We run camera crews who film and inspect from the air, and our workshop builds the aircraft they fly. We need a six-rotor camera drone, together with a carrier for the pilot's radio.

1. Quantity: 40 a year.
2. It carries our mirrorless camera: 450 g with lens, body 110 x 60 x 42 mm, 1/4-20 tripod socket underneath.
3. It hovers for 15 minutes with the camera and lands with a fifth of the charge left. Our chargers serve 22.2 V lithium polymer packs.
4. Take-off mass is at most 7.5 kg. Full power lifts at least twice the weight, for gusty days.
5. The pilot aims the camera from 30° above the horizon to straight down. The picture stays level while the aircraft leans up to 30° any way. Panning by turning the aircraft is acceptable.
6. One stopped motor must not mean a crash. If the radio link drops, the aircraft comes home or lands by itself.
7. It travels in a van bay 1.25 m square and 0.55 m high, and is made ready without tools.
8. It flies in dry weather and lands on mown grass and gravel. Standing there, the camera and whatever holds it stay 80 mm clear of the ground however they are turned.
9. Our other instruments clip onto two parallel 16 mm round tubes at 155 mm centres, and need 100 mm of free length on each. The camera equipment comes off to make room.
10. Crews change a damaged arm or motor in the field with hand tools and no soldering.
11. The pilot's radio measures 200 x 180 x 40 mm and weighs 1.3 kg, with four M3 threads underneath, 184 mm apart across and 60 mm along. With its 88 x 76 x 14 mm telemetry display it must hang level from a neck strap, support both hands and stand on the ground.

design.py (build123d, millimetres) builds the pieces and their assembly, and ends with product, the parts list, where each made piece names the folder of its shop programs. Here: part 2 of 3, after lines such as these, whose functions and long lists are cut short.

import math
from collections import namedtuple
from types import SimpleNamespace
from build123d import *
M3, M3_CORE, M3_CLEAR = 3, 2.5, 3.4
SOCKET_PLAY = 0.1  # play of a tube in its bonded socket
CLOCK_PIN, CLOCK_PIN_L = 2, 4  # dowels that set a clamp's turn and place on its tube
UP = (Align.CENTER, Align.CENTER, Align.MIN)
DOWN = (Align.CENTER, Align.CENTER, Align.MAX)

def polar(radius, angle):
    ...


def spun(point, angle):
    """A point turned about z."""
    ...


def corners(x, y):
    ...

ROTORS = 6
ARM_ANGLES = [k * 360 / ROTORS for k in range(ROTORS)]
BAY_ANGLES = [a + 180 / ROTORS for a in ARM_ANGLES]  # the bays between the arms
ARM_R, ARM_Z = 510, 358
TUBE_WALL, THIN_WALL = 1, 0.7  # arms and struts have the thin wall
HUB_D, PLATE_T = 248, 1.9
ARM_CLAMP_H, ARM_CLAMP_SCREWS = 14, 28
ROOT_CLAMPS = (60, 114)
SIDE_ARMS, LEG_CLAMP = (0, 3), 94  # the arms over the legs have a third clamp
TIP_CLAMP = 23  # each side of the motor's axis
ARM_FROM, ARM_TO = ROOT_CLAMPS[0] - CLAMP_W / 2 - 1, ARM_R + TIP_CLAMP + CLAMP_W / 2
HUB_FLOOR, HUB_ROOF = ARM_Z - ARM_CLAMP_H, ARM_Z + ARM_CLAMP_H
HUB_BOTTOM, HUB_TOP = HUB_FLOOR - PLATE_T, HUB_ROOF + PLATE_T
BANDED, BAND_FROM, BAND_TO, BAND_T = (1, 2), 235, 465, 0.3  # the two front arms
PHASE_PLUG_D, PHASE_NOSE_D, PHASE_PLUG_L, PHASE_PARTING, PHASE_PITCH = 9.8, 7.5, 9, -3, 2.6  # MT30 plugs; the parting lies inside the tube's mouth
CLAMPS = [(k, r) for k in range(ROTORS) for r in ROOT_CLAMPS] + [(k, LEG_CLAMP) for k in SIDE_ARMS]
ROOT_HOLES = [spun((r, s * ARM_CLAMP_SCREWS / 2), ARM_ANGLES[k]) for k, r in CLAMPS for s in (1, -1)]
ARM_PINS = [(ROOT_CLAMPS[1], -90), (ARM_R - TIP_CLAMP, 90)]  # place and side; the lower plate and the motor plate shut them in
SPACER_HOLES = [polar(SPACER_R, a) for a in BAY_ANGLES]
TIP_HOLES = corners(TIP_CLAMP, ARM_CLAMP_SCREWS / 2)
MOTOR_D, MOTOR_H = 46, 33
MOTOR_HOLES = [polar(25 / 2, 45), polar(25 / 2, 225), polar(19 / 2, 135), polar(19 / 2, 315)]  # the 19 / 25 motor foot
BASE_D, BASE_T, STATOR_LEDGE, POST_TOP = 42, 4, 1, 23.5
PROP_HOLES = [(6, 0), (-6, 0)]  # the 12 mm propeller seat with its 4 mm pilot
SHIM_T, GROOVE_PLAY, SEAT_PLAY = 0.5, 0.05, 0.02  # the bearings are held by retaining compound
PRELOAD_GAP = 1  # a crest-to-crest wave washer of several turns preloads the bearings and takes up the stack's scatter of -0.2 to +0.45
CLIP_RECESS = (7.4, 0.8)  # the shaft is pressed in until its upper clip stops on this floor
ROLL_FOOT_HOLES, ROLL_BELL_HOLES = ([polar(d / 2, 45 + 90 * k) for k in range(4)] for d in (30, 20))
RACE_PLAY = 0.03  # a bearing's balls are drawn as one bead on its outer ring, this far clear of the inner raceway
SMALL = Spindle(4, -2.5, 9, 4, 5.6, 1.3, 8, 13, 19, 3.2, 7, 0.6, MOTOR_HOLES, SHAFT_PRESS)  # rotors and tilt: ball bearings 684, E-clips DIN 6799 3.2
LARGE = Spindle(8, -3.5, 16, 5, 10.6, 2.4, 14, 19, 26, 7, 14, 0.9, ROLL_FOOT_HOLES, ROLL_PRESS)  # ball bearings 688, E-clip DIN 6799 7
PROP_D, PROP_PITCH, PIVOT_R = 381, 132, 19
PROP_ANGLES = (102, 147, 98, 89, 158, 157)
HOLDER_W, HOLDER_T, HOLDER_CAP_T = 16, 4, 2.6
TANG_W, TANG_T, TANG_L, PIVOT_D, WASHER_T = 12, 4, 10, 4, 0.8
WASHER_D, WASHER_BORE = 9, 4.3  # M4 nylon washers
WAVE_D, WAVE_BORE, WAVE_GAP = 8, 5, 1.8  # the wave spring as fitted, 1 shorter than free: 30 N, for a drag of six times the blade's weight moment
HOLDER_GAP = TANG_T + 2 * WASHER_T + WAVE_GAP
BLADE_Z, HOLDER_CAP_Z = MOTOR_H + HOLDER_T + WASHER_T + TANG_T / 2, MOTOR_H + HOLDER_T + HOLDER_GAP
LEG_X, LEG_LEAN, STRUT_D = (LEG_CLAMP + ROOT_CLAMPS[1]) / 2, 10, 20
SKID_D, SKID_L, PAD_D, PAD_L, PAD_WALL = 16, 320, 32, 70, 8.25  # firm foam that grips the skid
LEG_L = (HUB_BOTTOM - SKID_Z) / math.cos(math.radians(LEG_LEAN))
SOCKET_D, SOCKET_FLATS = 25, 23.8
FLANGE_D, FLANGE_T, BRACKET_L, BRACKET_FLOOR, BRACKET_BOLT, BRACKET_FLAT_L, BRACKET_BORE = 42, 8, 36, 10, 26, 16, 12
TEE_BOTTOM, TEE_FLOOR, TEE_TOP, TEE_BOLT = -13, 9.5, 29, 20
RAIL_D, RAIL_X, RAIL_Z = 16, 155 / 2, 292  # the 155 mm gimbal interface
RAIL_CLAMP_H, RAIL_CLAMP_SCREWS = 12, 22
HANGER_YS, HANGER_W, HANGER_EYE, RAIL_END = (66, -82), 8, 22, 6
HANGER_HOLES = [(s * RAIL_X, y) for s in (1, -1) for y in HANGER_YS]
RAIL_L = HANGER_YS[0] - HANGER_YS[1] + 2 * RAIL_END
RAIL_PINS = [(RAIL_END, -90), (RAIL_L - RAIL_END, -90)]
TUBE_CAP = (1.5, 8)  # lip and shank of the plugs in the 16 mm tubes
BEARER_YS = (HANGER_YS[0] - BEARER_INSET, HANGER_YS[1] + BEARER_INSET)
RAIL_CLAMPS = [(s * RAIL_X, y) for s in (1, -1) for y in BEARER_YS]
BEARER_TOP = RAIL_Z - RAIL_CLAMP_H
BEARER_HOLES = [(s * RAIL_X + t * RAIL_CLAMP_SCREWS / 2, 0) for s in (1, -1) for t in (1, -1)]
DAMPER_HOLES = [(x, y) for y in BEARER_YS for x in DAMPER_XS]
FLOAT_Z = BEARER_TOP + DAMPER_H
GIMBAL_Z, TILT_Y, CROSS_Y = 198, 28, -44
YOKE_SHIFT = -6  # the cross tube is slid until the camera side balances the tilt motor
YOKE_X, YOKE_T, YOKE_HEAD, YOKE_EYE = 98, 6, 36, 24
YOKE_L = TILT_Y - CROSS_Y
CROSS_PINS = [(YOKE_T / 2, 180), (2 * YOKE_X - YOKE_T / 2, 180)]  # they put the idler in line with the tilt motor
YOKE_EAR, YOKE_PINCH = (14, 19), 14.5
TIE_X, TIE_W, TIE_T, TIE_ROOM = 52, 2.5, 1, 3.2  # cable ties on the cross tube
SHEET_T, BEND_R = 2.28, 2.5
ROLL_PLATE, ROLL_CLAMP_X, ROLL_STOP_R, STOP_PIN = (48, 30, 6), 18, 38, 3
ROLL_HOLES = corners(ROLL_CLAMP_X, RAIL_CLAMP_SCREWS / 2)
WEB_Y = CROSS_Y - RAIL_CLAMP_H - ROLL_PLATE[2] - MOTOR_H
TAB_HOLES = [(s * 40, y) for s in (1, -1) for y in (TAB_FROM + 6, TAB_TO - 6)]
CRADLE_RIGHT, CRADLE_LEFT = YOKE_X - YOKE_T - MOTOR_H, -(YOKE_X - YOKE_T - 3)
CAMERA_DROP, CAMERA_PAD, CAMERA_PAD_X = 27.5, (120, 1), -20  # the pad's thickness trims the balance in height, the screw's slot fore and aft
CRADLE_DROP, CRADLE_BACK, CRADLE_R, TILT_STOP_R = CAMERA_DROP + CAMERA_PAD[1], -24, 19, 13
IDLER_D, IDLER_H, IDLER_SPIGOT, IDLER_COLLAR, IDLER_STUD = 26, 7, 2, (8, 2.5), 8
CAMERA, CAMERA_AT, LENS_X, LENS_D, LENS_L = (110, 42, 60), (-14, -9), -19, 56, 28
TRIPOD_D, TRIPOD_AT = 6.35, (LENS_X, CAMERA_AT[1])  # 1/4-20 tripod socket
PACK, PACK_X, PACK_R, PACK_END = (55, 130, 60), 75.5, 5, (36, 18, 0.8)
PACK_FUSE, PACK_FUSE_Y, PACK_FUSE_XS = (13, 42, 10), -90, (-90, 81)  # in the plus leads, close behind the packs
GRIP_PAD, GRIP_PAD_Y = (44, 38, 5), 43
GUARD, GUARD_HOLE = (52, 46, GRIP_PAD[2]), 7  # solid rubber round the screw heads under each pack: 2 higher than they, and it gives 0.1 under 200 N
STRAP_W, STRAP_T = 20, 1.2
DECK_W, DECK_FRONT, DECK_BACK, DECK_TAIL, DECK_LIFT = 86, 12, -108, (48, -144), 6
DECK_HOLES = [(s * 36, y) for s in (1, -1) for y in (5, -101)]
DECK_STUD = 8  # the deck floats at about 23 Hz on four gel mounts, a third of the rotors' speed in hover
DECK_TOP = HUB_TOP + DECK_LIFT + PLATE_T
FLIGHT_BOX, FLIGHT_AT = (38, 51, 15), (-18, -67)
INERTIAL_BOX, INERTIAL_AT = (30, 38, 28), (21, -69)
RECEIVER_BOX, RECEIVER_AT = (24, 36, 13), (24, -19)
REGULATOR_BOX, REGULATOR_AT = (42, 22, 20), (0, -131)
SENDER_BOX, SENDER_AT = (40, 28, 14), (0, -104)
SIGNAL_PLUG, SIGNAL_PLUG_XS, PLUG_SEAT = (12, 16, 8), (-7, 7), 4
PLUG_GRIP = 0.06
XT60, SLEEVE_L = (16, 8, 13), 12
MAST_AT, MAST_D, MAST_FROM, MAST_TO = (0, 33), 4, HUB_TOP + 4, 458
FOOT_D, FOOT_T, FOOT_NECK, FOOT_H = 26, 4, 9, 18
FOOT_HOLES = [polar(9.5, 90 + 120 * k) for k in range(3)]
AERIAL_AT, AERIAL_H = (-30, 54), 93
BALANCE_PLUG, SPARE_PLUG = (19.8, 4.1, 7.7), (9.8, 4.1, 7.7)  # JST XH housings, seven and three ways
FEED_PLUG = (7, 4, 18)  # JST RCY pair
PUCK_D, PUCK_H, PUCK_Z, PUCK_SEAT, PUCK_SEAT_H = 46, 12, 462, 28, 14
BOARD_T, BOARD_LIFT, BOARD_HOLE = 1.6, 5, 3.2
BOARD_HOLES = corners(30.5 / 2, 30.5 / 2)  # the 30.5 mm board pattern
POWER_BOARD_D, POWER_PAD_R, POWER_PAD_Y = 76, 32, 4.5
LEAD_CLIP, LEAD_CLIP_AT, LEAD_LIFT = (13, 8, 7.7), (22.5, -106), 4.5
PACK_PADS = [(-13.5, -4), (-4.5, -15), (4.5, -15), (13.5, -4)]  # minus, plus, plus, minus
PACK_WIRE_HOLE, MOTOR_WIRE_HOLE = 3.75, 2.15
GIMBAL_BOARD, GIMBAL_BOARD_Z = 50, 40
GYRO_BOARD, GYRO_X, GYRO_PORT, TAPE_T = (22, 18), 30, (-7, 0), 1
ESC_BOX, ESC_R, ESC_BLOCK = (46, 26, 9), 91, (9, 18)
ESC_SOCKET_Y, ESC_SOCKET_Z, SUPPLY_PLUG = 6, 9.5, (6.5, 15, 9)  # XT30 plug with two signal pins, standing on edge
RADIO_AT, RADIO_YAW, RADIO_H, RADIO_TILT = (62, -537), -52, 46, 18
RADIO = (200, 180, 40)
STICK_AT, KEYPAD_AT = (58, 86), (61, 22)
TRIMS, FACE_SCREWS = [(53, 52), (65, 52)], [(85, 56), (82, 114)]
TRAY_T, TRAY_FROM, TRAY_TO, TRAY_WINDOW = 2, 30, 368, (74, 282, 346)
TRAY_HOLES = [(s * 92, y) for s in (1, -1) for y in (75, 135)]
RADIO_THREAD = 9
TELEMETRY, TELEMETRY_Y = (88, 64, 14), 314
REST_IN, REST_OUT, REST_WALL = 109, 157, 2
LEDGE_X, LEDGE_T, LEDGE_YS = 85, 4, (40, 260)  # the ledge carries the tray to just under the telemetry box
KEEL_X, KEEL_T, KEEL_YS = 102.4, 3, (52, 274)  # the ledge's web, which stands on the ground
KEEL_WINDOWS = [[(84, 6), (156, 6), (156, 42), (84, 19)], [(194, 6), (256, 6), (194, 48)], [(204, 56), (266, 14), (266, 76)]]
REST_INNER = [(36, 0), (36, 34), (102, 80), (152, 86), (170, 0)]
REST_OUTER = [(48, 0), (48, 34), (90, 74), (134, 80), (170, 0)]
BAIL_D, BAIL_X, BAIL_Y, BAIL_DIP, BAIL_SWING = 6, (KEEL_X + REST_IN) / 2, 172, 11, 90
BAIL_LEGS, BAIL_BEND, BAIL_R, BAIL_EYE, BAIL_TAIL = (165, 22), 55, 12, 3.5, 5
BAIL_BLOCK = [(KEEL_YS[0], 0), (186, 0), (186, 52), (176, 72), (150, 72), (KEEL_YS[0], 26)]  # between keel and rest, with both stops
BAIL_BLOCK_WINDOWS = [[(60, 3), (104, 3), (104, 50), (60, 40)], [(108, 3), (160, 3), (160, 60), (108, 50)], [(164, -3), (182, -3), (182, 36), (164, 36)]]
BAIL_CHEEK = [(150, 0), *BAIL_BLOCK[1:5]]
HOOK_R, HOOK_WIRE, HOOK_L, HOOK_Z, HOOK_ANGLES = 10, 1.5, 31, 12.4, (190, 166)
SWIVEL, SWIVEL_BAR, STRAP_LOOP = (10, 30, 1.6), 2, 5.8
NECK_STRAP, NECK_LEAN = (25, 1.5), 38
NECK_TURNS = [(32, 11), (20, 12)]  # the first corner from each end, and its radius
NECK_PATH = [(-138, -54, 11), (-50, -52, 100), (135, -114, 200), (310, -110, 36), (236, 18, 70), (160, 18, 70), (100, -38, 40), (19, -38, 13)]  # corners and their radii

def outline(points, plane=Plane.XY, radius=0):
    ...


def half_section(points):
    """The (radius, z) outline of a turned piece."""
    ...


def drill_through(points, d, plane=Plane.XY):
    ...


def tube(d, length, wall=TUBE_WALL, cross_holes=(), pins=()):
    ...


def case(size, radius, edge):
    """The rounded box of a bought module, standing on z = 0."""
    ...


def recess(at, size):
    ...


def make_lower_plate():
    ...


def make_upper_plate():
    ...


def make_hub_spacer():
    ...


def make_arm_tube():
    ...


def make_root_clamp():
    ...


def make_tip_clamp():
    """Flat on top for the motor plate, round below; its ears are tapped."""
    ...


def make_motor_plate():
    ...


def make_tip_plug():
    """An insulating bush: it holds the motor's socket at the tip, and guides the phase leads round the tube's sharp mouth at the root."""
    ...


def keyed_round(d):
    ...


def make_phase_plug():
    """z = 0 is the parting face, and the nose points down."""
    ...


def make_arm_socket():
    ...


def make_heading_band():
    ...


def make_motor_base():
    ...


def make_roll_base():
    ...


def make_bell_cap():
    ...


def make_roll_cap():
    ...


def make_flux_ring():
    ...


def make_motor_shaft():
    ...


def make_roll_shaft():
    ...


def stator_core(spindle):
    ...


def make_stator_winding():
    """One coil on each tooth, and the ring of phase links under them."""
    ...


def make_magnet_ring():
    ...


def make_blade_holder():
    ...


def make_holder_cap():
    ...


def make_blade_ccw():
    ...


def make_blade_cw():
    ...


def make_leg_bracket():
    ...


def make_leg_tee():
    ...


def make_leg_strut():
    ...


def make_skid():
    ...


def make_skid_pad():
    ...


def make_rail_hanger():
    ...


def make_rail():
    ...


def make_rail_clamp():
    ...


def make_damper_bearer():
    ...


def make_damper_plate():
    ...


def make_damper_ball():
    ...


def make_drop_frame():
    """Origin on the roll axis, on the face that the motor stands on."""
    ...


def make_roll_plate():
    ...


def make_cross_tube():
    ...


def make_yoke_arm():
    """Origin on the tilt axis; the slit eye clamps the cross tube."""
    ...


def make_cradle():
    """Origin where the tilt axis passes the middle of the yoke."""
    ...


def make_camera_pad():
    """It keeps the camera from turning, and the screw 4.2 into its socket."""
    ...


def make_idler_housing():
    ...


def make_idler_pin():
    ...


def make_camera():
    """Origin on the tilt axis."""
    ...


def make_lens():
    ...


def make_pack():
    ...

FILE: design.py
def make_grip_pad():
    with BuildPart() as part:
        with BuildSketch():
            RectangleRounded(*GRIP_PAD[:2], 4)
        extrude(amount=GRIP_PAD[2])
    return part.part


def make_screw_guard():
    with BuildPart() as part:
        with BuildSketch():
            RectangleRounded(*GUARD[:2], 4)
        extrude(amount=GUARD[2])
        drill_through([(r - PACK_X, s * ARM_CLAMP_SCREWS / 2) for r in (ROOT_CLAMPS[0], LEG_CLAMP) for s in (1, -1)], GUARD_HOLE)
    return part.part


def make_pack_strap():
    """A loop round the pack and straight down through the upper plate's slots; z = 0 is the plate's top."""
    x0, x1, z0, z1 = PACK_X - PACK[0] / 2, PACK_X + PACK[0] / 2, GRIP_PAD[2], GRIP_PAD[2] + PACK[2]
    with BuildPart() as part:
        for grow, mode in ((STRAP_T, Mode.ADD), (0, Mode.SUBTRACT)):
            with BuildSketch(Plane.XZ):
                with Locations((PACK_X, (z0 + z1) / 2)):
                    RectangleRounded(x1 - x0 + 2 * grow, z1 - z0 + 2 * grow, PACK_R + grow)
                with Locations((x0 - grow, -PLATE_T - grow)):
                    Rectangle(x1 - x0 + 2 * grow, PACK[2] / 2, align=(Align.MIN, Align.MIN))
            extrude(amount=STRAP_W / 2, both=True, mode=mode)
        with Locations((PACK_X, 0, z1 + STRAP_T)):
            Box(PACK[0] - 2 * PACK_R - 4, STRAP_W, 2 * STRAP_T, align=UP)  # the hook-and-loop lap
    return part.part


def make_deck():
    with BuildPart() as part:
        with BuildSketch() as sketch:
            with Locations((0, DECK_FRONT)):
                Rectangle(DECK_W, DECK_FRONT - DECK_BACK, align=(Align.CENTER, Align.MAX))
                Rectangle(DECK_TAIL[0], DECK_FRONT - DECK_TAIL[1], align=(Align.CENTER, Align.MAX))
            fillet(sketch.vertices(), 4)
            with Locations((-14, -14)):
                RectangleRounded(32, 32, 6, mode=Mode.SUBTRACT)
        extrude(amount=PLATE_T)
        drill_through(DECK_HOLES, M3_CLEAR)
    return part.part


def make_mast_foot():
    bore, c = (MAST_D + SOCKET_PLAY) / 2, 0.5
    with BuildPart() as part:
        revolve(half_section([(0, 0), (FOOT_D / 2, 0), (FOOT_D / 2, FOOT_T - c), (FOOT_D / 2 - c, FOOT_T), (FOOT_NECK / 2, FOOT_T), (FOOT_NECK / 2, FOOT_H - c), (FOOT_NECK / 2 - c, FOOT_H),
                              (bore, FOOT_H), (bore, MAST_FROM - HUB_TOP), (0, MAST_FROM - HUB_TOP)]), Axis.Z)
        drill_through(FOOT_HOLES, M3)
    return part.part


def make_mast():
    return tube(MAST_D, MAST_TO - MAST_FROM)


def make_puck_seat():
    """z = 0 is the puck's underside."""
    bore = (MAST_D + SOCKET_PLAY) / 2
    with BuildPart() as part:
        revolve(half_section([(0, 0), (PUCK_SEAT / 2, 0), (PUCK_SEAT / 2, -2), (FOOT_NECK / 2, -9), (FOOT_NECK / 2, -PUCK_SEAT_H), (bore, -PUCK_SEAT_H),
                              (bore, MAST_TO - PUCK_Z), (0, MAST_TO - PUCK_Z)]), Axis.Z)
    return part.part


def make_puck():
    r = PUCK_D / 2
    with BuildPart() as part:
        with BuildSketch(Plane.XZ):
            with BuildLine():
                Polyline((0, PUCK_H), (0, 0), (r - 5, 0))
                ThreePointArc((r - 5, 0), (r, 5), (r - 4, 9.5))
                TangentArc((0, PUCK_H), (r - 4, 9.5), tangent=(1, 0))
            make_face()
        revolve(axis=Axis.Z)
    return part.part


def make_power_board():
    with BuildPart() as part:
        Cylinder(POWER_BOARD_D / 2, BOARD_T, align=UP)
        drill_through(BOARD_HOLES, BOARD_HOLE)
        drill_through(PACK_PADS, PACK_WIRE_HOLE)
        drill_through([spun((POWER_PAD_R, s * POWER_PAD_Y), a) for a in BAY_ANGLES for s in (1, -1)], MOTOR_WIRE_HOLE)
    return part.part


def make_gimbal_board():
    with BuildPart() as part:
        Box(GIMBAL_BOARD, GIMBAL_BOARD, BOARD_T, align=UP)
        drill_through(BOARD_HOLES, BOARD_HOLE)
    return part.part


def make_gyro_board():
    with BuildPart() as part:
        Box(*GYRO_BOARD, BOARD_T, align=UP)
    return part.part


def make_gyro_tape():
    with BuildPart() as part:
        Box(*GYRO_BOARD, TAPE_T, align=UP)
    return part.part


def supply_outline(less=0):
    """Keyed by its two cut corners."""
    with BuildSketch() as sketch:
        Rectangle(SUPPLY_PLUG[0] - less, SUPPLY_PLUG[1] - less)
        chamfer(sketch.vertices().group_by(Axis.Y)[0], 2)
    return sketch.sketch


def make_supply_plug():
    with BuildPart() as part:
        extrude(Plane.XY.offset(-PLUG_SEAT) * supply_outline(), PLUG_SEAT + SUPPLY_PLUG[2])
    return part.part


def esc_socket(side):
    """On the speed controller's inner end, looking out of it."""
    return Plane((-ESC_BOX[0] / 2, side * ESC_SOCKET_Y, ESC_SOCKET_Z), x_dir=(0, -1, 0), z_dir=(-1, 0, 0))


def make_speed_controller():
    """x outward. Both keyed sockets lie over the lower plate's finger hole, so it is changed through the rim once the hub spacer is out."""
    length, width, height = ESC_BOX
    with BuildPart() as part:
        add(case(ESC_BOX, 3, 2))
        with Locations((5, 0, height)):
            with GridLocations(1, 4, 1, 5):
                Box(28, 1.5, 2, align=UP)  # heat sink
        with Locations((-length / 2, 0, 0)):
            Box(ESC_BLOCK[0], width, ESC_BLOCK[1], align=(Align.MIN, Align.CENTER, Align.MIN))
        extrude(esc_socket(1) * supply_outline(PLUG_GRIP), -PLUG_SEAT, mode=Mode.SUBTRACT)
        extrude(esc_socket(-1) * keyed_round(PHASE_NOSE_D - PLUG_GRIP), -PLUG_SEAT, mode=Mode.SUBTRACT)
    return part.part


def make_flight_controller():
    width, length, height = FLIGHT_BOX
    with BuildPart() as part:
        add(case(FLIGHT_BOX, 2, 1))
        recess((0, 0, height), (width - 14, length - 22, 0.8))
        for x in SIGNAL_PLUG_XS:
            recess((x, -length / 2, height / 2), (SIGNAL_PLUG[0] - PLUG_GRIP, 2 * PLUG_SEAT, SIGNAL_PLUG[2] - PLUG_GRIP))
        for x in (-12, -4, 4, 12):
            recess((x, length / 2, height / 2), (6, 4, 5))  # bus sockets
    return part.part


def make_signal_plug():
    with BuildPart() as part:
        Box(*SIGNAL_PLUG)
        for x in (-2, 2):
            recess((x, -4, SIGNAL_PLUG[2] / 2), (0.6, 8, 2))
    return part.part


def make_inertial_unit():
    width, length, height = INERTIAL_BOX
    with BuildPart() as part:
        add(case(INERTIAL_BOX, 2.5, 1))
        recess((0, 0, height), (width - 14, length - 12, 0.8))
        recess((-7, length / 2, FLIGHT_BOX[2] + 5), (6, 4, 5))  # bus socket
    return part.part


def make_receiver():
    width, length, height = RECEIVER_BOX
    with BuildPart() as part:
        add(case(RECEIVER_BOX, 2, 1))
        recess((-width / 2, 0, height / 2 + 1), (4, 26, 7))  # servo sockets
    return part.part


def make_regulator():
    width, length, height = REGULATOR_BOX
    with BuildPart() as part:
        add(case(REGULATOR_BOX, 2, 1))
        with Locations((0, 0, height)):
            with GridLocations(6, 1, 6, 1):
                Box(2.5, length - 6, 3, mode=Mode.SUBTRACT)  # cooling ribs
        for x in (-13, 0, 13):
            recess((x, -length / 2, 9), (8, 4, 5))
    return part.part


def make_video_sender():
    width, length, height = SENDER_BOX
    with BuildPart() as part:
        add(case(SENDER_BOX, 2, 1))
        with Locations((0, 0, height)):
            with GridLocations(5, 1, 7, 1):
                Box(2, length - 6, 4, mode=Mode.SUBTRACT)  # cooling ribs
        with Locations((8, -length / 2, height / 2)):
            Cylinder(4, 12, rotation=(90, 0, 0), align=UP)  # SMA elbow
            with Locations((0, -9, 0)):
                Cylinder(3, 62, align=DOWN)  # whip aerial
        for side in (1, -1):
            recess((side * width / 2, 0, height / 2), (4, 14, 5))
    return part.part


def make_aerial():
    with BuildPart() as part:
        revolve(half_section([(0, 0), (6, 0), (6, 4), (1, 7), (1, AERIAL_H), (0, AERIAL_H)]), Axis.Z)
    return part.part


def make_lead_clip():
    with BuildPart() as part:
        Box(*LEAD_CLIP, align=UP)
        recess((0, 0, LEAD_LIFT), (LEAD_CLIP[0] - 4, LEAD_CLIP[1], 4))
    return part.part


def make_cable_tie():
    """Round the cross tube and the leads that lie along its +x side."""
    flank = math.degrees(math.acos(1 - 2 * TIE_ROOM / RAIL_D))
    with BuildPart() as part:
        for grow, mode in ((TIE_T, Mode.ADD), (0, Mode.SUBTRACT)):
            r, small = RAIL_D / 2 + grow, TIE_ROOM + grow
            (x0, y0), (x1, y1) = polar(r, flank), polar(small, flank)
            with BuildSketch():
                with BuildLine():
                    ThreePointArc((x0, y0), (-r, 0), (x0, -y0))
                    Line((x0, -y0), (RAIL_D / 2 + x1, -y1))
                    ThreePointArc((RAIL_D / 2 + x1, -y1), (RAIL_D / 2 + small, 0), (RAIL_D / 2 + x1, y1))
                    Line((RAIL_D / 2 + x1, y1), (x0, y0))
                make_face()
            extrude(amount=TIE_W / 2, both=True, mode=mode)
    return part.part


def lead_plug(size):
    with BuildPart() as part:
        Box(*size, align=UP)
        recess((0, size[1] / 2, size[2]), (size[0] - 3, 1.2, size[2]))  # key
    return part.part


def make_pack_fuse():
    return case(PACK_FUSE, 3, 2)


def make_xt60():
    """One half of the plug; z = 0 is the parting face."""
    with BuildPart() as part:
        Box(*XT60, align=UP)
        chamfer(part.edges().filter_by(Axis.Z).group_by(Axis.X)[-1], 2.5)
        for y in (1, -1):
            recess((-1, y * XT60[1] / 2, 7), (9, 1, 6))
    return part.part


def make_plug_sleeve():
    with BuildPart() as part:
        with BuildSketch():
            RectangleRounded(*XT60[:2], 3)
            RectangleRounded(XT60[0] - 3, XT60[1] - 3, 2, mode=Mode.SUBTRACT)
        extrude(amount=SLEEVE_L)
    return part.part


# ================================================================ radio
RADIO_FACE = Plane(Pos(0, 0, RADIO_H) * Rot(RADIO_TILT, 0, 0))
TRAY_Z = -RADIO[2] - TRAY_T


def make_transmitter():
    width, length, depth = RADIO
    with BuildPart() as part:
        with BuildSketch():
            with Locations((0, length / 2)):
                RectangleRounded(width, length, 22)
        extrude(amount=-depth)
        fillet(part.edges().group_by(Axis.Z)[-1], 9)
        extrude(outline([(-1, -14), (-1, -depth - 1), (TRAY_FROM, -depth - 1)], Plane.YZ), width, both=True, mode=Mode.SUBTRACT)
        loft([outline([(-36, 29), (36, 29), (44, 166), (-44, 166)], Plane.XY.offset(-1), 4), outline([(-23, 32), (23, 32), (27, 150), (-27, 150)], Plane.XY.offset(14), 4)])  # console
        loft([outline([(-80, 170), (80, 170), (88, 205), (60, 250), (-60, 250), (-88, 205)], Plane.XY.offset(-depth), 12),
              outline([(-78, 180), (78, 180), (86, 205), (56, 232), (-56, 232), (-86, 205)], Plane.XY.offset(14), 12)])  # upper display and aerial
        recess((0, 206, 14), (96, 30, 2))
        recess((0, 18, 0), (62, 16, 2))  # lower display
        with Locations((0, 174, 0)):
            Sphere(11)
        with Locations(Pos(-36, 192, 14) * Rot(0, 0, -8) * Rot(0, 90, 0)):
            Cylinder(4.5, 76)  # the aerial, folded
        recess((0, 140, 14), (44, 16, 1.6))  # name field
        recess((0, 72, 14), (38, 34, 1.6))  # slider panel
        with Locations((0, 106, 14)):
            Cylinder(1.5, 2)  # lamp
        with BuildSketch(Plane.XY.offset(-depth / 2)):
            with Locations((0, length / 2)):
                Rectangle(width + 2, length - 50)
                Rectangle(width - 1.2, length, mode=Mode.SUBTRACT)
        extrude(amount=0.8, mode=Mode.SUBTRACT)  # seam of the case
        for side in (1, -1):
            with Locations((side * STICK_AT[0], STICK_AT[1], 0)):
                Cone(17, 25, 9, align=DOWN, mode=Mode.SUBTRACT)
                with Locations((0, 17, -9)):
                    Box(26, 6, 6, align=UP)  # the stick's rocker
            recess((side * 70, 123, 0), (52, 1.2, 1.6))  # seam of the shoulder panel
            with Locations(*[(side * x, y, 0) for x, y in TRIMS]):
                Box(7, 4, 5)
            with Locations(*[(side * x, y, 0) for x, y in FACE_SCREWS]):
                Cylinder(2.5, 2)
            with Locations(*[(side * 85, y, 0) for y in (22, 30, 38)]):
                Box(7, 4, 3)  # side keys
            with Locations((side * KEYPAD_AT[0], KEYPAD_AT[1] + 3, 0)):
                Cylinder(15, 3)
                for turn in (45, -45):
                    with Locations(Pos(0, 0, 1.5) * Rot(0, 0, turn)):
                        Box(32, 1.2, 2, mode=Mode.SUBTRACT)  # four keys
                Cylinder(6, 5)
        with Locations(*[(x, y, -depth) for x, y in TRAY_HOLES]):
            Cylinder(M3 / 2, RADIO_THREAD, align=UP, mode=Mode.SUBTRACT)
    return part.part


def make_stick():
    with BuildPart() as part:
        revolve(half_section([(0, 0), (11, 0), (8, 5), (2, 7), (2, 20), (4.5, 21), (4.5, 36), (3.5, 38), (0, 38)]), Axis.Z)
    return part.part


def make_toggle():
    with BuildPart() as part:
        revolve(half_section([(0, 0), (4.5, 0), (4.5, 3), (1.4, 4), (2.2, 17), (1.4, 18.5), (0, 18.5)]), Axis.Z)
    return part.part


def make_knob():
    with BuildPart() as part:
        Cylinder(6, 9, align=UP)
        fillet(part.edges().group_by(Axis.Z)[-1], 2)
    return part.part


def make_switch_plate():
    return case((34, 16, 2), 2, 0.8)


def make_telemetry_box():
    width, length, height = TELEMETRY
    with BuildPart() as part:
        add(case((width, length + 12, height), 4, 2))
        recess((0, -10, height), (width - 14, 30, 2))
        with Locations((0, 24, height)):
            with GridLocations(13, 1, 6, 1):
                Cylinder(3.5, 3)
    return part.part


def make_radio_tray():
    half, low, high = TRAY_WINDOW
    with BuildPart() as part:
        with BuildSketch():
            with Locations((0, (TRAY_FROM + TRAY_TO) / 2)):
                RectangleRounded(RADIO[0] + 4, TRAY_TO - TRAY_FROM, 12)
            with Locations((0, (low + high) / 2)):
                with GridLocations(half + TELEMETRY[0] / 2, 1, 2, 1):
                    RectangleRounded(half - TELEMETRY[0] / 2, high - low, 6, mode=Mode.SUBTRACT)
            with Locations((0, 130)):
                RectangleRounded(130, 150, 12, mode=Mode.SUBTRACT)
            with Locations(*[(s * (half + 14), high - 8) for s in (1, -1)]):
                SlotOverall(34, 5, rotation=90, mode=Mode.SUBTRACT)
        extrude(amount=TRAY_T)
        drill_through(TRAY_HOLES, M3_CLEAR)
    return part.part


def bail_point(along):
    """A point on the bail's second leg; the first runs from the pivot along +x."""
    (sx, sy), (dx, dy) = polar(BAIL_R, BAIL_BEND - 90), polar(along, BAIL_BEND)
    return BAIL_LEGS[0] + sx + dx, BAIL_R + sy + dy


EYE = bail_point(BAIL_LEGS[1] - BAIL_EYE)
BAIL_Z = HOOK_Z + polar(EYE[0], BAIL_DIP)[1]


def bail_room():
    """The side view of what the bail sweeps, from stop to stop."""
    with BuildSketch() as sketch:
        with Locations((BAIL_Y, BAIL_Z)):
            Circle(BAIL_TAIL + 1.5)
            with Locations(Rot(0, 0, BAIL_DIP) * Pos(BAIL_D / 2, -BAIL_D / 2)):
                Rectangle(BAIL_LEGS[0], BAIL_LEGS[0], align=(Align.MAX, Align.MIN))
    return sketch.sketch


def make_right_hand_rest():
    """A hollow wedge, and a keel under the tray with the bail's slot between them; z = 0 is the ground."""
    w, under_tray = REST_WALL, RADIO_FACE.offset(TRAY_Z)
    room = lambda rows: [(y + dy, z + dz) for (y, z), (dy, dz) in zip(rows, [(w, -1), (w, -w), (w / 2, -1.2 * w), (-w, -1.2 * w), (-w, -1)])]
    with BuildPart() as keel:
        with BuildSketch(Plane.YZ.offset(KEEL_X)):
            with Locations((KEEL_YS[0], 0)):
                Rectangle(KEEL_YS[1] - KEEL_YS[0], 2 * RADIO_H, align=(Align.MIN, Align.MIN))
            for window in KEEL_WINDOWS:
                add(outline(window, radius=4), mode=Mode.SUBTRACT)
        extrude(amount=-KEEL_T)
        split(bisect_by=under_tray, keep=Keep.BOTTOM)
    with BuildPart() as part:
        loft([outline(REST_INNER, Plane.YZ.offset(REST_IN)), outline(REST_OUTER, Plane.YZ.offset(REST_OUT))])
        fillet(part.edges().filter_by(lambda e: e.center().Z > 1 and e.center().X > REST_IN + 1), 2.5)
        loft([outline(room(REST_INNER), Plane.YZ.offset(REST_IN + w)), outline(room(REST_OUTER), Plane.YZ.offset(REST_OUT - w))], mode=Mode.SUBTRACT)
        add(keel.part)
        with BuildSketch(under_tray):
            with Locations((LEDGE_X, LEDGE_YS[0])):
                Rectangle(KEEL_X - LEDGE_X, LEDGE_YS[1] - LEDGE_YS[0], align=(Align.MIN, Align.MIN))
        extrude(amount=-LEDGE_T)
        with BuildSketch(Plane.YZ.offset(KEEL_X)):
            Polygon(*BAIL_BLOCK, align=None)
            add(bail_room(), mode=Mode.SUBTRACT)
            for window in BAIL_BLOCK_WINDOWS:
                add(outline(window, radius=3), mode=Mode.SUBTRACT)
        extrude(amount=REST_IN - KEEL_X)
        extrude(outline(BAIL_CHEEK, Plane.YZ.offset(REST_IN)), KEEL_T)
        with Locations((BAIL_X, BAIL_Y, BAIL_Z)):
            Cylinder(M3_CLEAR / 2, 3 * BAIL_D, rotation=(0, 90, 0), mode=Mode.SUBTRACT)
        with Locations(*[under_tray * Pos(*p) for p in TRAY_HOLES[:2]]):
            Cylinder(M3_CLEAR / 2, LEDGE_T, align=DOWN, mode=Mode.SUBTRACT)
    return part.part


def make_left_hand_rest():
    with BuildPart() as part:
        add(mirror(make_right_hand_rest(), Plane.YZ, mode=Mode.PRIVATE))
    return part.part


def make_bail():
    with BuildPart() as part:
        with BuildLine():
            Line((-BAIL_TAIL, 0), (BAIL_LEGS[0], 0))
            JernArc((BAIL_LEGS[0], 0), (1, 0), BAIL_R, BAIL_BEND)
            Line(bail_point(0), bail_point(BAIL_LEGS[1]))
        with BuildSketch(Plane.YZ.offset(-BAIL_TAIL)):
            Circle(BAIL_D / 2)
        sweep()
        with Locations(Plane.XZ, Plane((*EYE, 0), z_dir=(*polar(1, BAIL_BEND + 90), 0))):
            Cylinder(M3_CLEAR / 2, 2 * BAIL_D, mode=Mode.SUBTRACT)
    return part.part


def hook_place(side):
    """The middle of a split ring, with x along its hook; side -1 is the left."""
    x, y = polar(HOOK_R - 0.3, BAIL_BEND)
    return Pos(side * (BAIL_X - EYE[1] - y), BAIL_Y - polar(EYE[0], BAIL_DIP)[0] - x, HOOK_Z) * Rot(0, 0, HOOK_ANGLES[side > 0])


def swivel_place(side):
    """z along the bar that the strap is sewn round."""
    return hook_place(side) * Pos(HOOK_L + SWIVEL[0] - SWIVEL_BAR / 2, 0, 0) * Rot(side * NECK_LEAN, 0, 0)


def make_split_ring():
    with BuildPart() as part:
        Torus(HOOK_R, HOOK_WIRE / 2)
    return part.part


def make_snap_hook():
    """Origin in the middle of its ring."""
    with BuildPart() as part:
        revolve(outline([(HOOK_R - 2.5, 0), (HOOK_R - 2.5, 2.2), (HOOK_L - 7, 2.2), (HOOK_L - 6, 3.5), (HOOK_L, 3.5), (HOOK_L, 0)]), Axis.X)
        drill_through([(HOOK_R - 0.1, 0)], 2.2, Plane.XZ)
    return part.part


def make_hook_swivel():
    length, width, thickness = SWIVEL
    with BuildPart() as part:
        with BuildSketch(Plane.XZ):
            with Locations(((SWIVEL_BAR - length) / 2, 0)):
                RectangleRounded(length, width, SWIVEL_BAR + 0.4)
                RectangleRounded(length - 2 * SWIVEL_BAR, width - 2 * SWIVEL_BAR, 0.4, mode=Mode.SUBTRACT)
        extrude(amount=thickness / 2, both=True)
    return part.part


def make_neck_strap():
    """Origin under the radio, on the ground."""
    (width, thickness), swivels = NECK_STRAP, [swivel_place(side) for side in (-1, 1)]
    ends = [(swivel * Pos(STRAP_LOOP / 2 - 1, 0, 0)).position for swivel in swivels]
    turns = [(swivel * Pos(reach, 0, 0)).position for swivel, (reach, _) in zip(swivels, NECK_TURNS)]
    with BuildPart() as part:
        with BuildLine():
            FilletPolyline(ends[0], turns[0], *[(x, y, HOOK_Z) for x, y, _ in NECK_PATH], turns[1], ends[1], radius=[p[-1] for p in (NECK_TURNS[0], *NECK_PATH, NECK_TURNS[1])])
        with BuildSketch(Plane(ends[0], x_dir=(0, 0, 1), z_dir=turns[0] - ends[0])):
            Rectangle(width, thickness, rotation=-NECK_LEAN)
        sweep()
        with Locations(*swivels):
            Cylinder(STRAP_LOOP / 2, width + 0.1)
            Cylinder(STRAP_LOOP / 2 - thickness, SWIVEL[1], mode=Mode.SUBTRACT)
    return part.part


# ================================================================ standard parts
def hex_socket(across, top, depth):
    with Locations((0, 0, top)):
        add(hexagon(across, -depth), mode=Mode.SUBTRACT)


def hexagon(across, height):
    with BuildPart() as part:
        with BuildSketch():
            RegularPolygon(across / 2, 6, major_radius=False)
        extrude(amount=height)
    return part.part


def button_screw(length):
    """ISO 7380, M3."""
    with BuildPart() as part:
        with BuildSketch(Plane.XZ):
            with BuildLine():
                Polyline((1.3, 1.65), (0, 1.65), (0, -length), (1.15, -length), (M3 / 2, 0.35 - length), (M3 / 2, 0), (2.85, 0), (2.85, 0.25))
                RadiusArc((2.85, 0.25), (1.3, 1.65), -3)
            make_face()
        revolve(axis=Axis.Z)
        hex_socket(2, 1.65, 1.1)
    return part.part


def cap_screw(length):
    """ISO 4762, M3."""
    with BuildPart() as part:
        revolve(half_section([(0, 3), (0, -length), (1.15, -length), (M3 / 2, 0.35 - length), (M3 / 2, 0), (2.75, 0), (2.75, 2.7), (2.5, 3)]), Axis.Z)
        hex_socket(2.5, 3, 1.65)
    return part.part


def make_nut():
    """ISO 4032, M3."""
    with BuildPart() as part:
        add(hexagon(5.5, 2.4))
        drill_through([(0, 0)], M3)
    return part.part


def make_lock_nut():
    """ISO 10511, M3."""
    with BuildPart() as part:
        add(hexagon(5.5, 2.4))
        Cylinder(2.5, 4, align=UP)
        drill_through([(0, 0)], M3)
    return part.part


def make_pivot_screw():
    shoulder = HOLDER_CAP_T + HOLDER_GAP
    with BuildPart() as part:
        Cylinder(3.5, 1.8, align=UP)
        Cylinder(PIVOT_D / 2, shoulder, align=DOWN)
        Cylinder(M3 / 2, shoulder + HOLDER_T, align=DOWN)
        hex_socket(2, 1.8, 1.4)
    return part.part


def make_camera_screw():
    with BuildPart() as part:
        Cylinder(7, 3, align=UP)
        Cylinder(TRIPOD_D / 2, 7.5, align=DOWN)
        hex_socket(4, 3, 2.2)
    return part.part


def make_deck_damper():
    with BuildPart() as part:
        revolve(half_section([(0, -DECK_STUD), (M3 / 2, -DECK_STUD), (M3 / 2, 0), (4, 0), (4, DECK_LIFT), (M3 / 2, DECK_LIFT), (M3 / 2, 1.2), (0, 1.2)]), Axis.Z)
    return part.part


def make_tube_cap():
    (lip, shank), r = TUBE_CAP, RAIL_D / 2
    grip = r - TUBE_WALL + 0.04
    with BuildPart() as part:
        revolve(half_section([(0, 0), (grip - 1.5, 0), (grip - 1.5, -shank), (grip - 0.5, -shank), (grip, 1 - shank), (grip, 0), (r, 0), (r, lip - 0.5), (r - 1, lip), (0, lip)]), Axis.Z)
    return part.part


def circlip(spindle):
    jaw, r = 0.45 * spindle.groove, spindle.clip_d / 2
    with BuildPart() as part:
        add(tube(spindle.clip_d, spindle.clip_t, r - spindle.groove / 2))
        extrude(outline([(0, -jaw), (0.57 * r, -jaw), (1.14 * r, -1.5 * jaw), (1.14 * r, 1.5 * jaw), (0.57 * r, jaw), (0, jaw)]), spindle.clip_t, both=True, mode=Mode.SUBTRACT)
    return part.part


def spindle_rings(spindle):
    """A deep-groove bearing's outer ring with its balls, its inner ring, the shim and the wave washer."""
    inner_wall, pitch_r = (spindle.inner_ring - spindle.shaft) / 2, (spindle.shaft + spindle.bearing) / 4
    with BuildPart() as outer:
        add(tube(spindle.bearing, spindle.width, (spindle.bearing - spindle.inner_ring) / 2 - 0.2))
        with Locations((0, 0, spindle.width / 2)):
            Torus(pitch_r, spindle.ball / 2)
    with BuildPart() as inner:
        add(tube(spindle.inner_ring, spindle.width, inner_wall))
        with Locations((0, 0, spindle.width / 2)):
            Torus(pitch_r, spindle.ball / 2 + RACE_PLAY, mode=Mode.SUBTRACT)
    return outer.part, inner.part, *[tube(spindle.inner_ring, height, inner_wall - 0.05) for height in (SHIM_T, PRELOAD_GAP)]


def dowel(d, length):
    with BuildPart() as part:
        Cylinder(d / 2, length, align=UP)
        chamfer(part.edges().filter_by(GeomType.CIRCLE), d / 10)
    return part.part

# ================================================================ where things sit
def frame(origin, z, x):
    return Plane(origin, x_dir=x, z_dir=z).location


def world(place, x=0, y=0, z=0):
    return [round(v, 3) for v in (place * Pos(x, y, z)).position]


def heading(place, x=0, y=0, z=1):
    return [round(v, 5) for v in (place * Pos(x, y, z)).position - place.position]


FLIP = Rot(180, 0, 0)
ARMS = [Rot(0, 0, a) * Pos(0, 0, ARM_Z) for a in ARM_ANGLES]
BAYS = [Rot(0, 0, a) * Pos(0, 0, HUB_FLOOR) for a in BAY_ANGLES]
TIPS = [arm * Pos(ARM_R, 0, 0) for arm in ARMS]
ALONG_X = frame((0, 0, 0), (1, 0, 0), (0, 1, 0))  # z along x, y up
ALONG_Y = frame((0, 0, 0), (0, 1, 0), (-1, 0, 0))  # z along y, y up
LEGS = [Rot(0, 0, a) * Pos(LEG_X, 0, HUB_BOTTOM) * Rot(0, -LEG_LEAN, 0) for a in (0, 180)]
FEET = [leg * Pos(0, 0, -LEG_L) for leg in LEGS]
LEG_BOLTS = [place * ALONG_X for leg, foot in zip(LEGS, FEET) for place in (leg * Pos(0, 0, -BRACKET_BOLT), foot * Pos(0, 0, TEE_BOLT), foot)]
CAPPED = ([(foot * Pos(0, -SKID_L / 2, 0) * ALONG_Y, SKID_L) for foot in FEET] + [(Pos(s * RAIL_X, HANGER_YS[1] - RAIL_END, RAIL_Z) * ALONG_Y, RAIL_L) for s in (1, -1)]
          + [(Pos(YOKE_SHIFT - YOKE_X, CROSS_Y, GIMBAL_Z) * ALONG_X, 2 * YOKE_X)])  # skids, rails and cross tube, with their lengths
across_wall = lambda place, side, radius: place * Rot(0, 0, side) * Rot(0, 90, 0) * Pos(0, 0, radius)
CLOCK_PINS = ([across_wall(arm * Pos(r, 0, 0) * ALONG_X, side, ARM_CLAMP_H - CLOCK_PIN_L) for arm in ARMS for r, side in ARM_PINS]
              + [across_wall(place * Pos(0, 0, z), side, RAIL_D / 2 - TUBE_WALL + 0.05) for (place, _), pins in zip(CAPPED[2:], (RAIL_PINS, RAIL_PINS, CROSS_PINS)) for z, side in pins[::-1]])
ARM_SOCKETS = [arm * Pos(ARM_TO + PHASE_PARTING, 0, 0) * ALONG_X for arm in ARMS]
SUPPLY_SOCKETS, PHASE_SOCKETS = ([bay * Pos(ESC_R, 0, 0) * esc_socket(side).location for bay in BAYS] for side in (1, -1))
ON_BRACKET = [p for p in ROOT_HOLES if abs(p[0]) > LEG_CLAMP - 1]
ON_NUTS = [p for p in ROOT_HOLES if p not in ON_BRACKET]
ROLL_MOTOR = frame((0, WEB_Y, GIMBAL_Z), (0, 1, 0), (0, 0, -1))
ROLL = Pos(0, WEB_Y, GIMBAL_Z) * ALONG_Y
ROLL_CLAMPS = [frame((s * ROLL_CLAMP_X, CROSS_Y, GIMBAL_Z), (1, 0, 0), (0, 0, -1)) for s in (1, -1)]
TILT = Pos(YOKE_SHIFT, TILT_Y, GIMBAL_Z)
across_yoke = lambda x: frame((YOKE_SHIFT + x, TILT_Y, GIMBAL_Z), (-1, 0, 0), (0, -1, 0))
YOKES = [across_yoke(YOKE_X), across_yoke(YOKE_T - YOKE_X)]
TILT_MOTOR, IDLER = across_yoke(YOKE_X - YOKE_T), across_yoke(-YOKE_X)
MOTORS = [tip * Pos(0, 0, ARM_CLAMP_H + PLATE_T) for tip in TIPS] + [TILT_MOTOR, ROLL_MOTOR]
BELLS = [motor * Rot(0, 0, turn - a) for motor, turn, a in zip(MOTORS, PROP_ANGLES, ARM_ANGLES)] + [TILT_MOTOR, ROLL]
TILT_M, ROLL_M = ROTORS, ROTORS + 1
PROPS = BELLS[:ROTORS]
PIVOTS = [prop * Rot(0, 0, a) * Pos(PIVOT_R, 0, BLADE_Z) for prop in PROPS for a in (0, 180)]
HANDS = [(-1, 1)[k % 2] for k in range(ROTORS)]  # 1 turns anticlockwise from above
POWER_BOARD = Pos(0, 0, HUB_FLOOR + BOARD_LIFT)
BEHIND_WEB = frame((0, WEB_Y - SHEET_T - BOARD_LIFT, GIMBAL_Z + GIMBAL_BOARD_Z), (0, -1, 0), (1, 0, 0))
GYRO = TILT * Pos(GYRO_X, -3, -CRADLE_DROP - SHEET_T) * FLIP
PACK_Z = HUB_TOP + GRIP_PAD[2]
PLUGS = [frame((-42, -146, 358), (9, 0, -4), (0, 1, 0)), frame((22, -146, 322), (0, 0, -1), (0, 1, 0))]
BALANCE_ENDS = [frame((-64, -112, 382), (4, -13, -5), (13, 4, 0)), frame((102, -119, 389), (4, -5, -3), (5, 4, 0))]
SPARE_END = frame((108, -120, 281), (3, 0, -2), (0, 1, 0))
FEED_END = frame((47, -160, 283), (-8, 0, -9), (9, 0, -8))
STAND = Pos(*RADIO_AT, 0) * Rot(0, 0, RADIO_YAW)
FACE = STAND * RADIO_FACE.location
BAIL_PIVOTS = [STAND * frame((s * BAIL_X, BAIL_Y, BAIL_Z), (s, 0, 0), (0, 1, 0)) for s in (1, -1)]  # z outward
TOGGLES = [(s * x, y) for s in (1, -1) for x, y in ((84, 160), (72, 146), (58, 140), (86, 132))]
KNOBS = [(-14, 106, 14), (14, 106, 14), (0, 62, 13.2)]


def named(piece, *numbers):
    return [f"{piece}-{n}" for n in numbers]


def run_of(piece, first, count):
    return named(piece, *range(first, first + count))


def nth(piece, k, count):
    """The k-th set (from 0) of count copies."""
    return run_of(piece, k * count + 1, count)


def put(copies, way=None, travel=30, **more):
    step = {"put": [copies] if isinstance(copies, str) else copies}
    return {**step, **more} if way is None else {**step, "from": list(way), "travel": travel, **more}


def lead(d, colour, route, bend=3.2):
    """A cable in straight runs with round corners. A name in the route is the body that holds the points after it."""
    body, points = "frame", []
    for item in route:
        if isinstance(item, str):
            body = item
        else:
            points.append((body, Vector(item)))
    ways = [(b - a).normalized() for (_, a), (_, b) in zip(points, points[1:])]
    through = [(*points[0], ways[0])]
    for (body, corner), before, after in zip(points[1:], ways, ways[1:]):
        back = bend * d * math.tan(math.radians(before.get_angle(after)) / 2)
        through += [(body, corner - before * back, before), (body, corner + after * back, after)] if back > 0.3 else [(body, corner, after)]
    through.append((*points[-1], ways[-1]))
    return {"d": d, "finish": f"{colour} rubber", "through": [[b, [round(v, 2) for v in p], [round(v, 3) for v in w]] for b, p, w in through]}


def three_phases(colour, across, route):
    """Three thin leads side by side, at the 2 mm pitch of their plug."""
    return [lead(1.2, colour, [item if isinstance(item, str) else Vector(*item) + Vector(*across) * shift for item in route], 6) for shift in (-2, 0, 2)]


if __name__ == "__main__":
    arm_tube, root_clamp, tip_clamp, rail_clamp, hub_spacer = make_arm_tube(), make_root_clamp(), make_tip_clamp(), make_rail_clamp(), make_hub_spacer()
    motor_plate, tip_plug, band = make_motor_plate(), make_tip_plug(), make_heading_band()
    base, cap, ring, shaft = make_motor_base(), make_bell_cap(), make_flux_ring(), make_motor_shaft()
    core, winding, magnets, clip = stator_core(SMALL), make_stator_winding(), make_magnet_ring(), circlip(SMALL)
    outer_ring, inner_ring, shim, preload_washer = spindle_rings(SMALL)
    roll_outer_ring, roll_inner_ring, roll_shim, roll_washer = spindle_rings(LARGE)
    clock_pin, arm_socket, phase_plug, supply_plug = dowel(CLOCK_PIN, CLOCK_PIN_L), make_arm_socket(), make_phase_plug(), make_supply_plug()
    washer, wave_spring = tube(WASHER_D, WASHER_T, (WASHER_D - WASHER_BORE) / 2), tube(WAVE_D, WAVE_GAP, (WAVE_D - WAVE_BORE) / 2)
    holder, holder_cap, pivot_screw, blade_cw, blade_ccw = make_blade_holder(), make_holder_cap(), make_pivot_screw(), make_blade_cw(), make_blade_ccw()
    bracket, tee, strut, skid, skid_pad = make_leg_bracket(), make_leg_tee(), make_leg_strut(), make_skid(), make_skid_pad()
    hanger, rail, bearer, damper, yoke_arm = make_rail_hanger(), make_rail(), make_damper_bearer(), make_damper_ball(), make_yoke_arm()
    pack, grip_pad, pack_strap, controller, signal_plug, xt60 = make_pack(), make_grip_pad(), make_pack_strap(), make_speed_controller(), make_signal_plug(), make_xt60()
    board_spacer, deck_damper = tube(6, BOARD_LIFT, 1.4), make_deck_damper()
    stick, toggle, knob, bail, hook = make_stick(), make_toggle(), make_knob(), make_bail(), make_snap_hook()
    split_ring, tube_cap, cable_tie, balance_plug = make_split_ring(), make_tube_cap(), make_cable_tie(), lead_plug(BALANCE_PLUG)
    guard, lead_clip, sleeve, swivel, pack_fuse = make_screw_guard(), make_lead_clip(), make_plug_sleeve(), make_hook_swivel(), make_pack_fuse()
    screw = {length: button_screw(length) for length in (6, 8, 10, 12, 20, 25, 30)}
    root_screw, nut, lock_nut = cap_screw(40), make_nut(), make_lock_nut()
    bearings = [motor * Pos(0, 0, z) for motor in MOTORS[:ROLL_M] for z in (0, POST_TOP - SMALL.width)] + [IDLER * Pos(0, 0, -IDLER_SPIGOT)]
    roll_bearings = [ROLL_MOTOR * Pos(0, 0, z) for z in (0, POST_TOP - LARGE.width)]
    rail_screws = [(x, y) for y in BEARER_YS for x, _ in BEARER_HOLES]

    assembly = Compound(children=[
        Pos(0, 0, HUB_BOTTOM) * make_lower_plate(),  # Lower plate-1
        Pos(0, 0, HUB_ROOF) * make_upper_plate(),  # Upper plate-1
        *[Pos(*p, HUB_FLOOR) * hub_spacer for p in SPACER_HOLES],  # Hub spacer
        *[place * Pos(*p) * screw[8] for place in (Pos(0, 0, HUB_BOTTOM) * FLIP, Pos(0, 0, HUB_TOP)) for p in SPACER_HOLES],  # Spacer screw
        *[arm * Pos(ARM_FROM, 0, 0) * ALONG_X * arm_tube for arm in ARMS],  # Arm tube
        *[ARMS[k] * Pos(r, 0, 0) * ALONG_X * root_clamp for k, r in CLAMPS],  # Root clamp
        *[Pos(*p, HUB_TOP) * root_screw for p in ON_NUTS],  # Root screw
        *[Pos(*p, HUB_BOTTOM) * FLIP * lock_nut for p in ON_NUTS],  # Root nut
        *[ARMS[k] * Pos(BAND_FROM, 0, 0) * ALONG_X * band for k in BANDED],  # Heading band
        *[arm * Pos(ARM_TO, 0, 0) * ALONG_X * tip_plug for arm in ARMS],  # Tip plug
        *[arm * Pos(ARM_FROM, 0, 0) * ALONG_X * FLIP * tip_plug for arm in ARMS],  # Root plug
        *[tip * Pos(0, 0, ARM_CLAMP_H) * motor_plate for tip in TIPS],  # Motor plate
        *[tip * Pos(s * TIP_CLAMP, 0, 0) * ALONG_X * tip_clamp for tip in TIPS for s in (-1, 1)],  # Tip clamp
        *[tip * Pos(*p, ARM_CLAMP_H + PLATE_T) * screw[25] for tip in TIPS for p in TIP_HOLES],  # Tip screw
        *[place * clock_pin for place in CLOCK_PINS],  # Clock pin
        *[place * arm_socket for place in ARM_SOCKETS],  # Arm socket
        *[place * phase_plug for place in ARM_SOCKETS],  # Motor plug
        *[motor * base for motor in MOTORS[:ROLL_M]],  # Motor base
        *[motor * core for motor in MOTORS[:ROTORS]],  # Stator core
        *[motor * winding for motor in MOTORS[:ROTORS]],  # Stator winding
        TILT_MOTOR * core,  # Gimbal stator core-1
        TILT_MOTOR * winding,  # Gimbal stator winding-1
        *[place * outer_ring for place in bearings],  # Bearing outer ring
        *[place * inner_ring for place in bearings],  # Bearing inner ring
        *[bell * cap for bell in BELLS[:ROLL_M]],  # Bell cap
        *[bell * ring for bell in BELLS],  # Flux ring
        *[bell * magnets for bell in BELLS],  # Magnet ring
        *[bell * shaft for bell in BELLS[:ROLL_M]],  # Motor shaft
        *[bell * Pos(0, 0, POST_TOP) * preload_washer for bell in BELLS[:ROLL_M]],  # Preload washer
        *[bell * Pos(0, 0, -SHIM_T) * shim for bell in BELLS[:ROLL_M]],  # Shaft shim
        *[bell * Pos(0, 0, z) * clip for bell in BELLS[:ROLL_M] for z in (-SHIM_T - SMALL.clip_t, MOTOR_H - CLIP_RECESS[1])],  # Circlip
        *[motor * Pos(*p, -PLATE_T) * FLIP * screw[6] for motor in MOTORS[:ROTORS] for p in MOTOR_HOLES],  # Motor screw
        ROLL_MOTOR * make_roll_base(),  # Roll base-1
        ROLL_MOTOR * stator_core(LARGE),  # Roll stator core-1
        ROLL_MOTOR * winding,  # Roll stator winding-1
        *[place * roll_outer_ring for place in roll_bearings],  # Roll bearing outer ring
        *[place * roll_inner_ring for place in roll_bearings],  # Roll bearing inner ring
        ROLL * make_roll_cap(),  # Roll cap-1
        ROLL * make_roll_shaft(),  # Roll shaft-1
        ROLL * Pos(0, 0, POST_TOP) * roll_washer,  # Roll preload washer-1
        ROLL * Pos(0, 0, -SHIM_T) * roll_shim,  # Roll shim-1
        ROLL * Pos(0, 0, -SHIM_T - LARGE.clip_t) * circlip(LARGE),  # Roll circlip-1
        *[ROLL_MOTOR * Pos(*p, -SHEET_T) * FLIP * screw[6] for p in ROLL_FOOT_HOLES],  # Motor screw
        *[prop * Pos(0, 0, MOTOR_H) * holder for prop in PROPS],  # Blade holder
        *[prop * Pos(0, 0, HOLDER_CAP_Z) * holder_cap for prop in PROPS],  # Holder cap
        *[prop * Pos(*p, HOLDER_CAP_Z + HOLDER_CAP_T) * screw[20] for prop in PROPS for p in PROP_HOLES],  # Holder screw
        *[pivot * Pos(0, 0, HOLDER_CAP_Z + HOLDER_CAP_T - BLADE_Z) * pivot_screw for pivot in PIVOTS],  # Pivot screw
        *[pivot * Pos(0, 0, z) * washer for pivot in PIVOTS for z in (-TANG_T / 2 - WASHER_T, TANG_T / 2)],  # Blade washer
        *[pivot * Pos(0, 0, TANG_T / 2 + WASHER_T) * wave_spring for pivot in PIVOTS],  # Wave spring
        *[pivot * blade_cw for k, pivot in enumerate(PIVOTS) if HANDS[k // 2] < 0],  # Blade CW
        *[pivot * blade_ccw for k, pivot in enumerate(PIVOTS) if HANDS[k // 2] > 0],  # Blade CCW
        *[leg * bracket for leg in LEGS],  # Leg bracket
        *[Pos(*p, HUB_TOP) * root_screw for p in ON_BRACKET],  # Long root screw
        *[foot * Pos(0, 0, TEE_FLOOR) * strut for foot in FEET],  # Leg strut
        *[foot * tee for foot in FEET],  # Leg tee
        *[place * skid for place, _ in CAPPED[:2]],  # Skid
        *[foot * Pos(0, y, 0) * ALONG_Y * skid_pad for foot in FEET for y in (SKID_L / 2 - PAD_L, -SKID_L / 2)],  # Skid pad
        *[place * Pos(0, 0, SOCKET_FLATS / 2) * screw[30] for place in LEG_BOLTS],  # Leg bolt
        *[place * Pos(0, 0, -SOCKET_FLATS / 2) * FLIP * lock_nut for place in LEG_BOLTS],  # Leg nut
        *[Pos(*p, RAIL_Z) * ALONG_Y * hanger for p in HANGER_HOLES],  # Rail hanger
        *[Pos(*p, HUB_FLOOR) * screw[8] for p in HANGER_HOLES],  # Hanger screw
        *[place * rail for place, _ in CAPPED[2:4]],  # Rail
        *[Pos(*p, RAIL_Z) * ALONG_Y * rail_clamp for p in RAIL_CLAMPS],  # Rail clamp
        *[Pos(*p, BEARER_TOP - PLATE_T) * FLIP * screw[30] for p in rail_screws],  # Rail screw
        *[Pos(*p, RAIL_Z + RAIL_CLAMP_H) * nut for p in rail_screws],  # Rail nut
        *[Pos(0, y, BEARER_TOP - PLATE_T) * bearer for y in BEARER_YS],  # Damper bearer
        *[Pos(*p, BEARER_TOP) * damper for p in DAMPER_HOLES],  # Damper ball
        Pos(0, 0, FLOAT_Z) * make_damper_plate(),  # Damper plate-1
        Pos(0, WEB_Y, GIMBAL_Z) * make_drop_frame(),  # Drop frame-1
        *[Pos(x, WEB_Y + y, FLOAT_Z + PLATE_T) * screw[10] for x, y in TAB_HOLES],  # Tab screw
        *[Pos(x, WEB_Y + y, FLOAT_Z - SHEET_T) * FLIP * lock_nut for x, y in TAB_HOLES],  # Tab nut
        ROLL * Pos(0, 0, MOTOR_H) * make_roll_plate(),  # Roll plate-1
        *[ROLL * Pos(*p, MOTOR_H + ROLL_PLATE[2]) * screw[12] for p in ROLL_BELL_HOLES],  # Roll plate screw
        ROLL * Pos(0, ROLL_STOP_R, MOTOR_H + ROLL_PLATE[2] - 16) * dowel(STOP_PIN, 16),  # Roll stop pin-1
        *[place * rail_clamp for place in ROLL_CLAMPS],  # Rail clamp
        *[ROLL * Pos(*p, MOTOR_H + ROLL_PLATE[2] + 2 * RAIL_CLAMP_H) * screw[30] for p in ROLL_HOLES],  # Cross tube screw
        CAPPED[4][0] * make_cross_tube(),  # Cross tube-1
        *[place * end * tube_cap for place, length in CAPPED for end in (FLIP, Pos(0, 0, length))],  # Tube cap
        *[yoke * yoke_arm for yoke in YOKES],  # Yoke arm
        *[yoke * Pos(YOKE_L + YOKE_EAR[0] / 2, -YOKE_PINCH, YOKE_T / 2) * ALONG_X * screw[12] for yoke in YOKES],  # Pinch screw
        *[TILT_MOTOR * Pos(*p, -YOKE_T) * FLIP * screw[10] for p in MOTOR_HOLES],  # Tilt motor screw
        YOKES[1] * Pos(0, TILT_STOP_R, YOKE_T - 12) * dowel(STOP_PIN, 12),  # Tilt stop pin-1
        IDLER * make_idler_housing(),  # Idler housing-1
        *[IDLER * Pos(*p, -YOKE_T) * FLIP * screw[12] for p in MOTOR_HOLES[2:]],  # Idler screw
        across_yoke(CRADLE_LEFT) * make_idler_pin(),  # Idler pin-1
        across_yoke(CRADLE_LEFT + SHEET_T) * FLIP * lock_nut,  # Idler nut-1
        TILT * make_cradle(),  # Cradle-1
        *[TILT_MOTOR * Pos(*p, MOTOR_H + SHEET_T) * screw[8] for p in PROP_HOLES],  # Cradle screw
        TILT * Pos(0, 0, -CRADLE_DROP) * make_camera_pad(),  # Camera pad-1
        TILT * make_camera(),  # Camera-1
        TILT * Pos(LENS_X, CAMERA_AT[1] + CAMERA[1] / 2, CAMERA[2] / 2 - CAMERA_DROP) * ALONG_Y * make_lens(),  # Lens-1
        TILT * Pos(*TRIPOD_AT, -CRADLE_DROP - SHEET_T) * FLIP * make_camera_screw(),  # Camera screw-1
        GYRO * make_gyro_tape(),  # Gyro tape-1
        GYRO * Pos(0, 0, TAPE_T) * make_gyro_board(),  # Gyro board-1
        POWER_BOARD * make_power_board(),  # Power board-1
        BEHIND_WEB * make_gimbal_board(),  # Gimbal board-1
        *[board * Pos(*p, -BOARD_LIFT) * board_spacer for board in (POWER_BOARD, BEHIND_WEB) for p in BOARD_HOLES],  # Board spacer
        *[board * Pos(*p, -BOARD_LIFT - t) * FLIP * screw[12] for board, t in ((POWER_BOARD, PLATE_T), (BEHIND_WEB, SHEET_T)) for p in BOARD_HOLES],  # Board screw
        *[board * Pos(*p, BOARD_T) * nut for board in (POWER_BOARD, BEHIND_WEB) for p in BOARD_HOLES],  # Board nut
        *[bay * Pos(ESC_R, 0, 0) * controller for bay in BAYS],  # Speed controller
        *[place * supply_plug for place in SUPPLY_SOCKETS],  # Supply plug
        *[place * phase_plug for place in PHASE_SOCKETS],  # Phase plug
        Pos(*SENDER_AT, FLOAT_Z + PLATE_T) * make_video_sender(),  # Video sender-1
        Pos(0, 0, HUB_TOP + DECK_LIFT) * make_deck(),  # Deck-1
        *[Pos(*p, HUB_TOP) * deck_damper for p in DECK_HOLES],  # Deck damper
        *[Pos(*p, DECK_TOP) * screw[6] for p in DECK_HOLES],  # Deck screw
        *[Pos(*p, HUB_ROOF) * FLIP * lock_nut for p in DECK_HOLES],  # Deck nut
        Pos(*FLIGHT_AT, DECK_TOP) * make_flight_controller(),  # Flight controller-1
        *[Pos(FLIGHT_AT[0] + x, FLIGHT_AT[1] - (FLIGHT_BOX[1] + SIGNAL_PLUG[1]) / 2 + PLUG_SEAT, DECK_TOP + FLIGHT_BOX[2] / 2) * signal_plug for x in SIGNAL_PLUG_XS],  # Signal plug
        Pos(*INERTIAL_AT, DECK_TOP) * make_inertial_unit(),  # Inertial unit-1
        Pos(*RECEIVER_AT, DECK_TOP) * make_receiver(),  # Receiver-1
        Pos(*REGULATOR_AT, DECK_TOP) * make_regulator(),  # Regulator-1
        Pos(*MAST_AT, HUB_TOP) * make_mast_foot(),  # Mast foot-1
        *[Pos(*MAST_AT, HUB_ROOF) * Pos(*p) * FLIP * screw[6] for p in FOOT_HOLES],  # Mast screw
        Pos(*MAST_AT, MAST_FROM) * make_mast(),  # Mast-1
        Pos(*MAST_AT, PUCK_Z) * make_puck_seat(),  # Puck seat-1
        Pos(*MAST_AT, PUCK_Z) * make_puck(),  # Satellite puck-1
        *[Pos(*p, HUB_TOP) * grip_pad for p in corners(PACK_X, GRIP_PAD_Y)],  # Grip pad
        *[Rot(0, 0, a) * Pos(PACK_X, 0, HUB_TOP) * guard for a in (0, 180)],  # Screw guard
        *[Pos(s * PACK_X, 0, PACK_Z) * pack for s in (1, -1)],  # Pack
        *[Rot(0, 0, a) * Pos(0, 0, HUB_TOP) * pack_strap for a in (0, 180)],  # Pack strap
        *[plug * FLIP * xt60 for plug in PLUGS],  # Pack plug
        *[plug * xt60 for plug in PLUGS],  # Harness plug
        *[plug * FLIP * Pos(0, 0, XT60[2]) * sleeve for plug in PLUGS],  # Plug sleeve
        *[Pos(x, PACK_FUSE_Y, PACK_Z + 7 - PACK_FUSE[2] / 2) * pack_fuse for x in PACK_FUSE_XS],  # Pack fuse
        FEED_END * lead_plug(FEED_PLUG),  # Feed plug-1
        *[end * balance_plug for end in BALANCE_ENDS],  # Balance plug
        SPARE_END * lead_plug(SPARE_PLUG),  # Spare plug-1
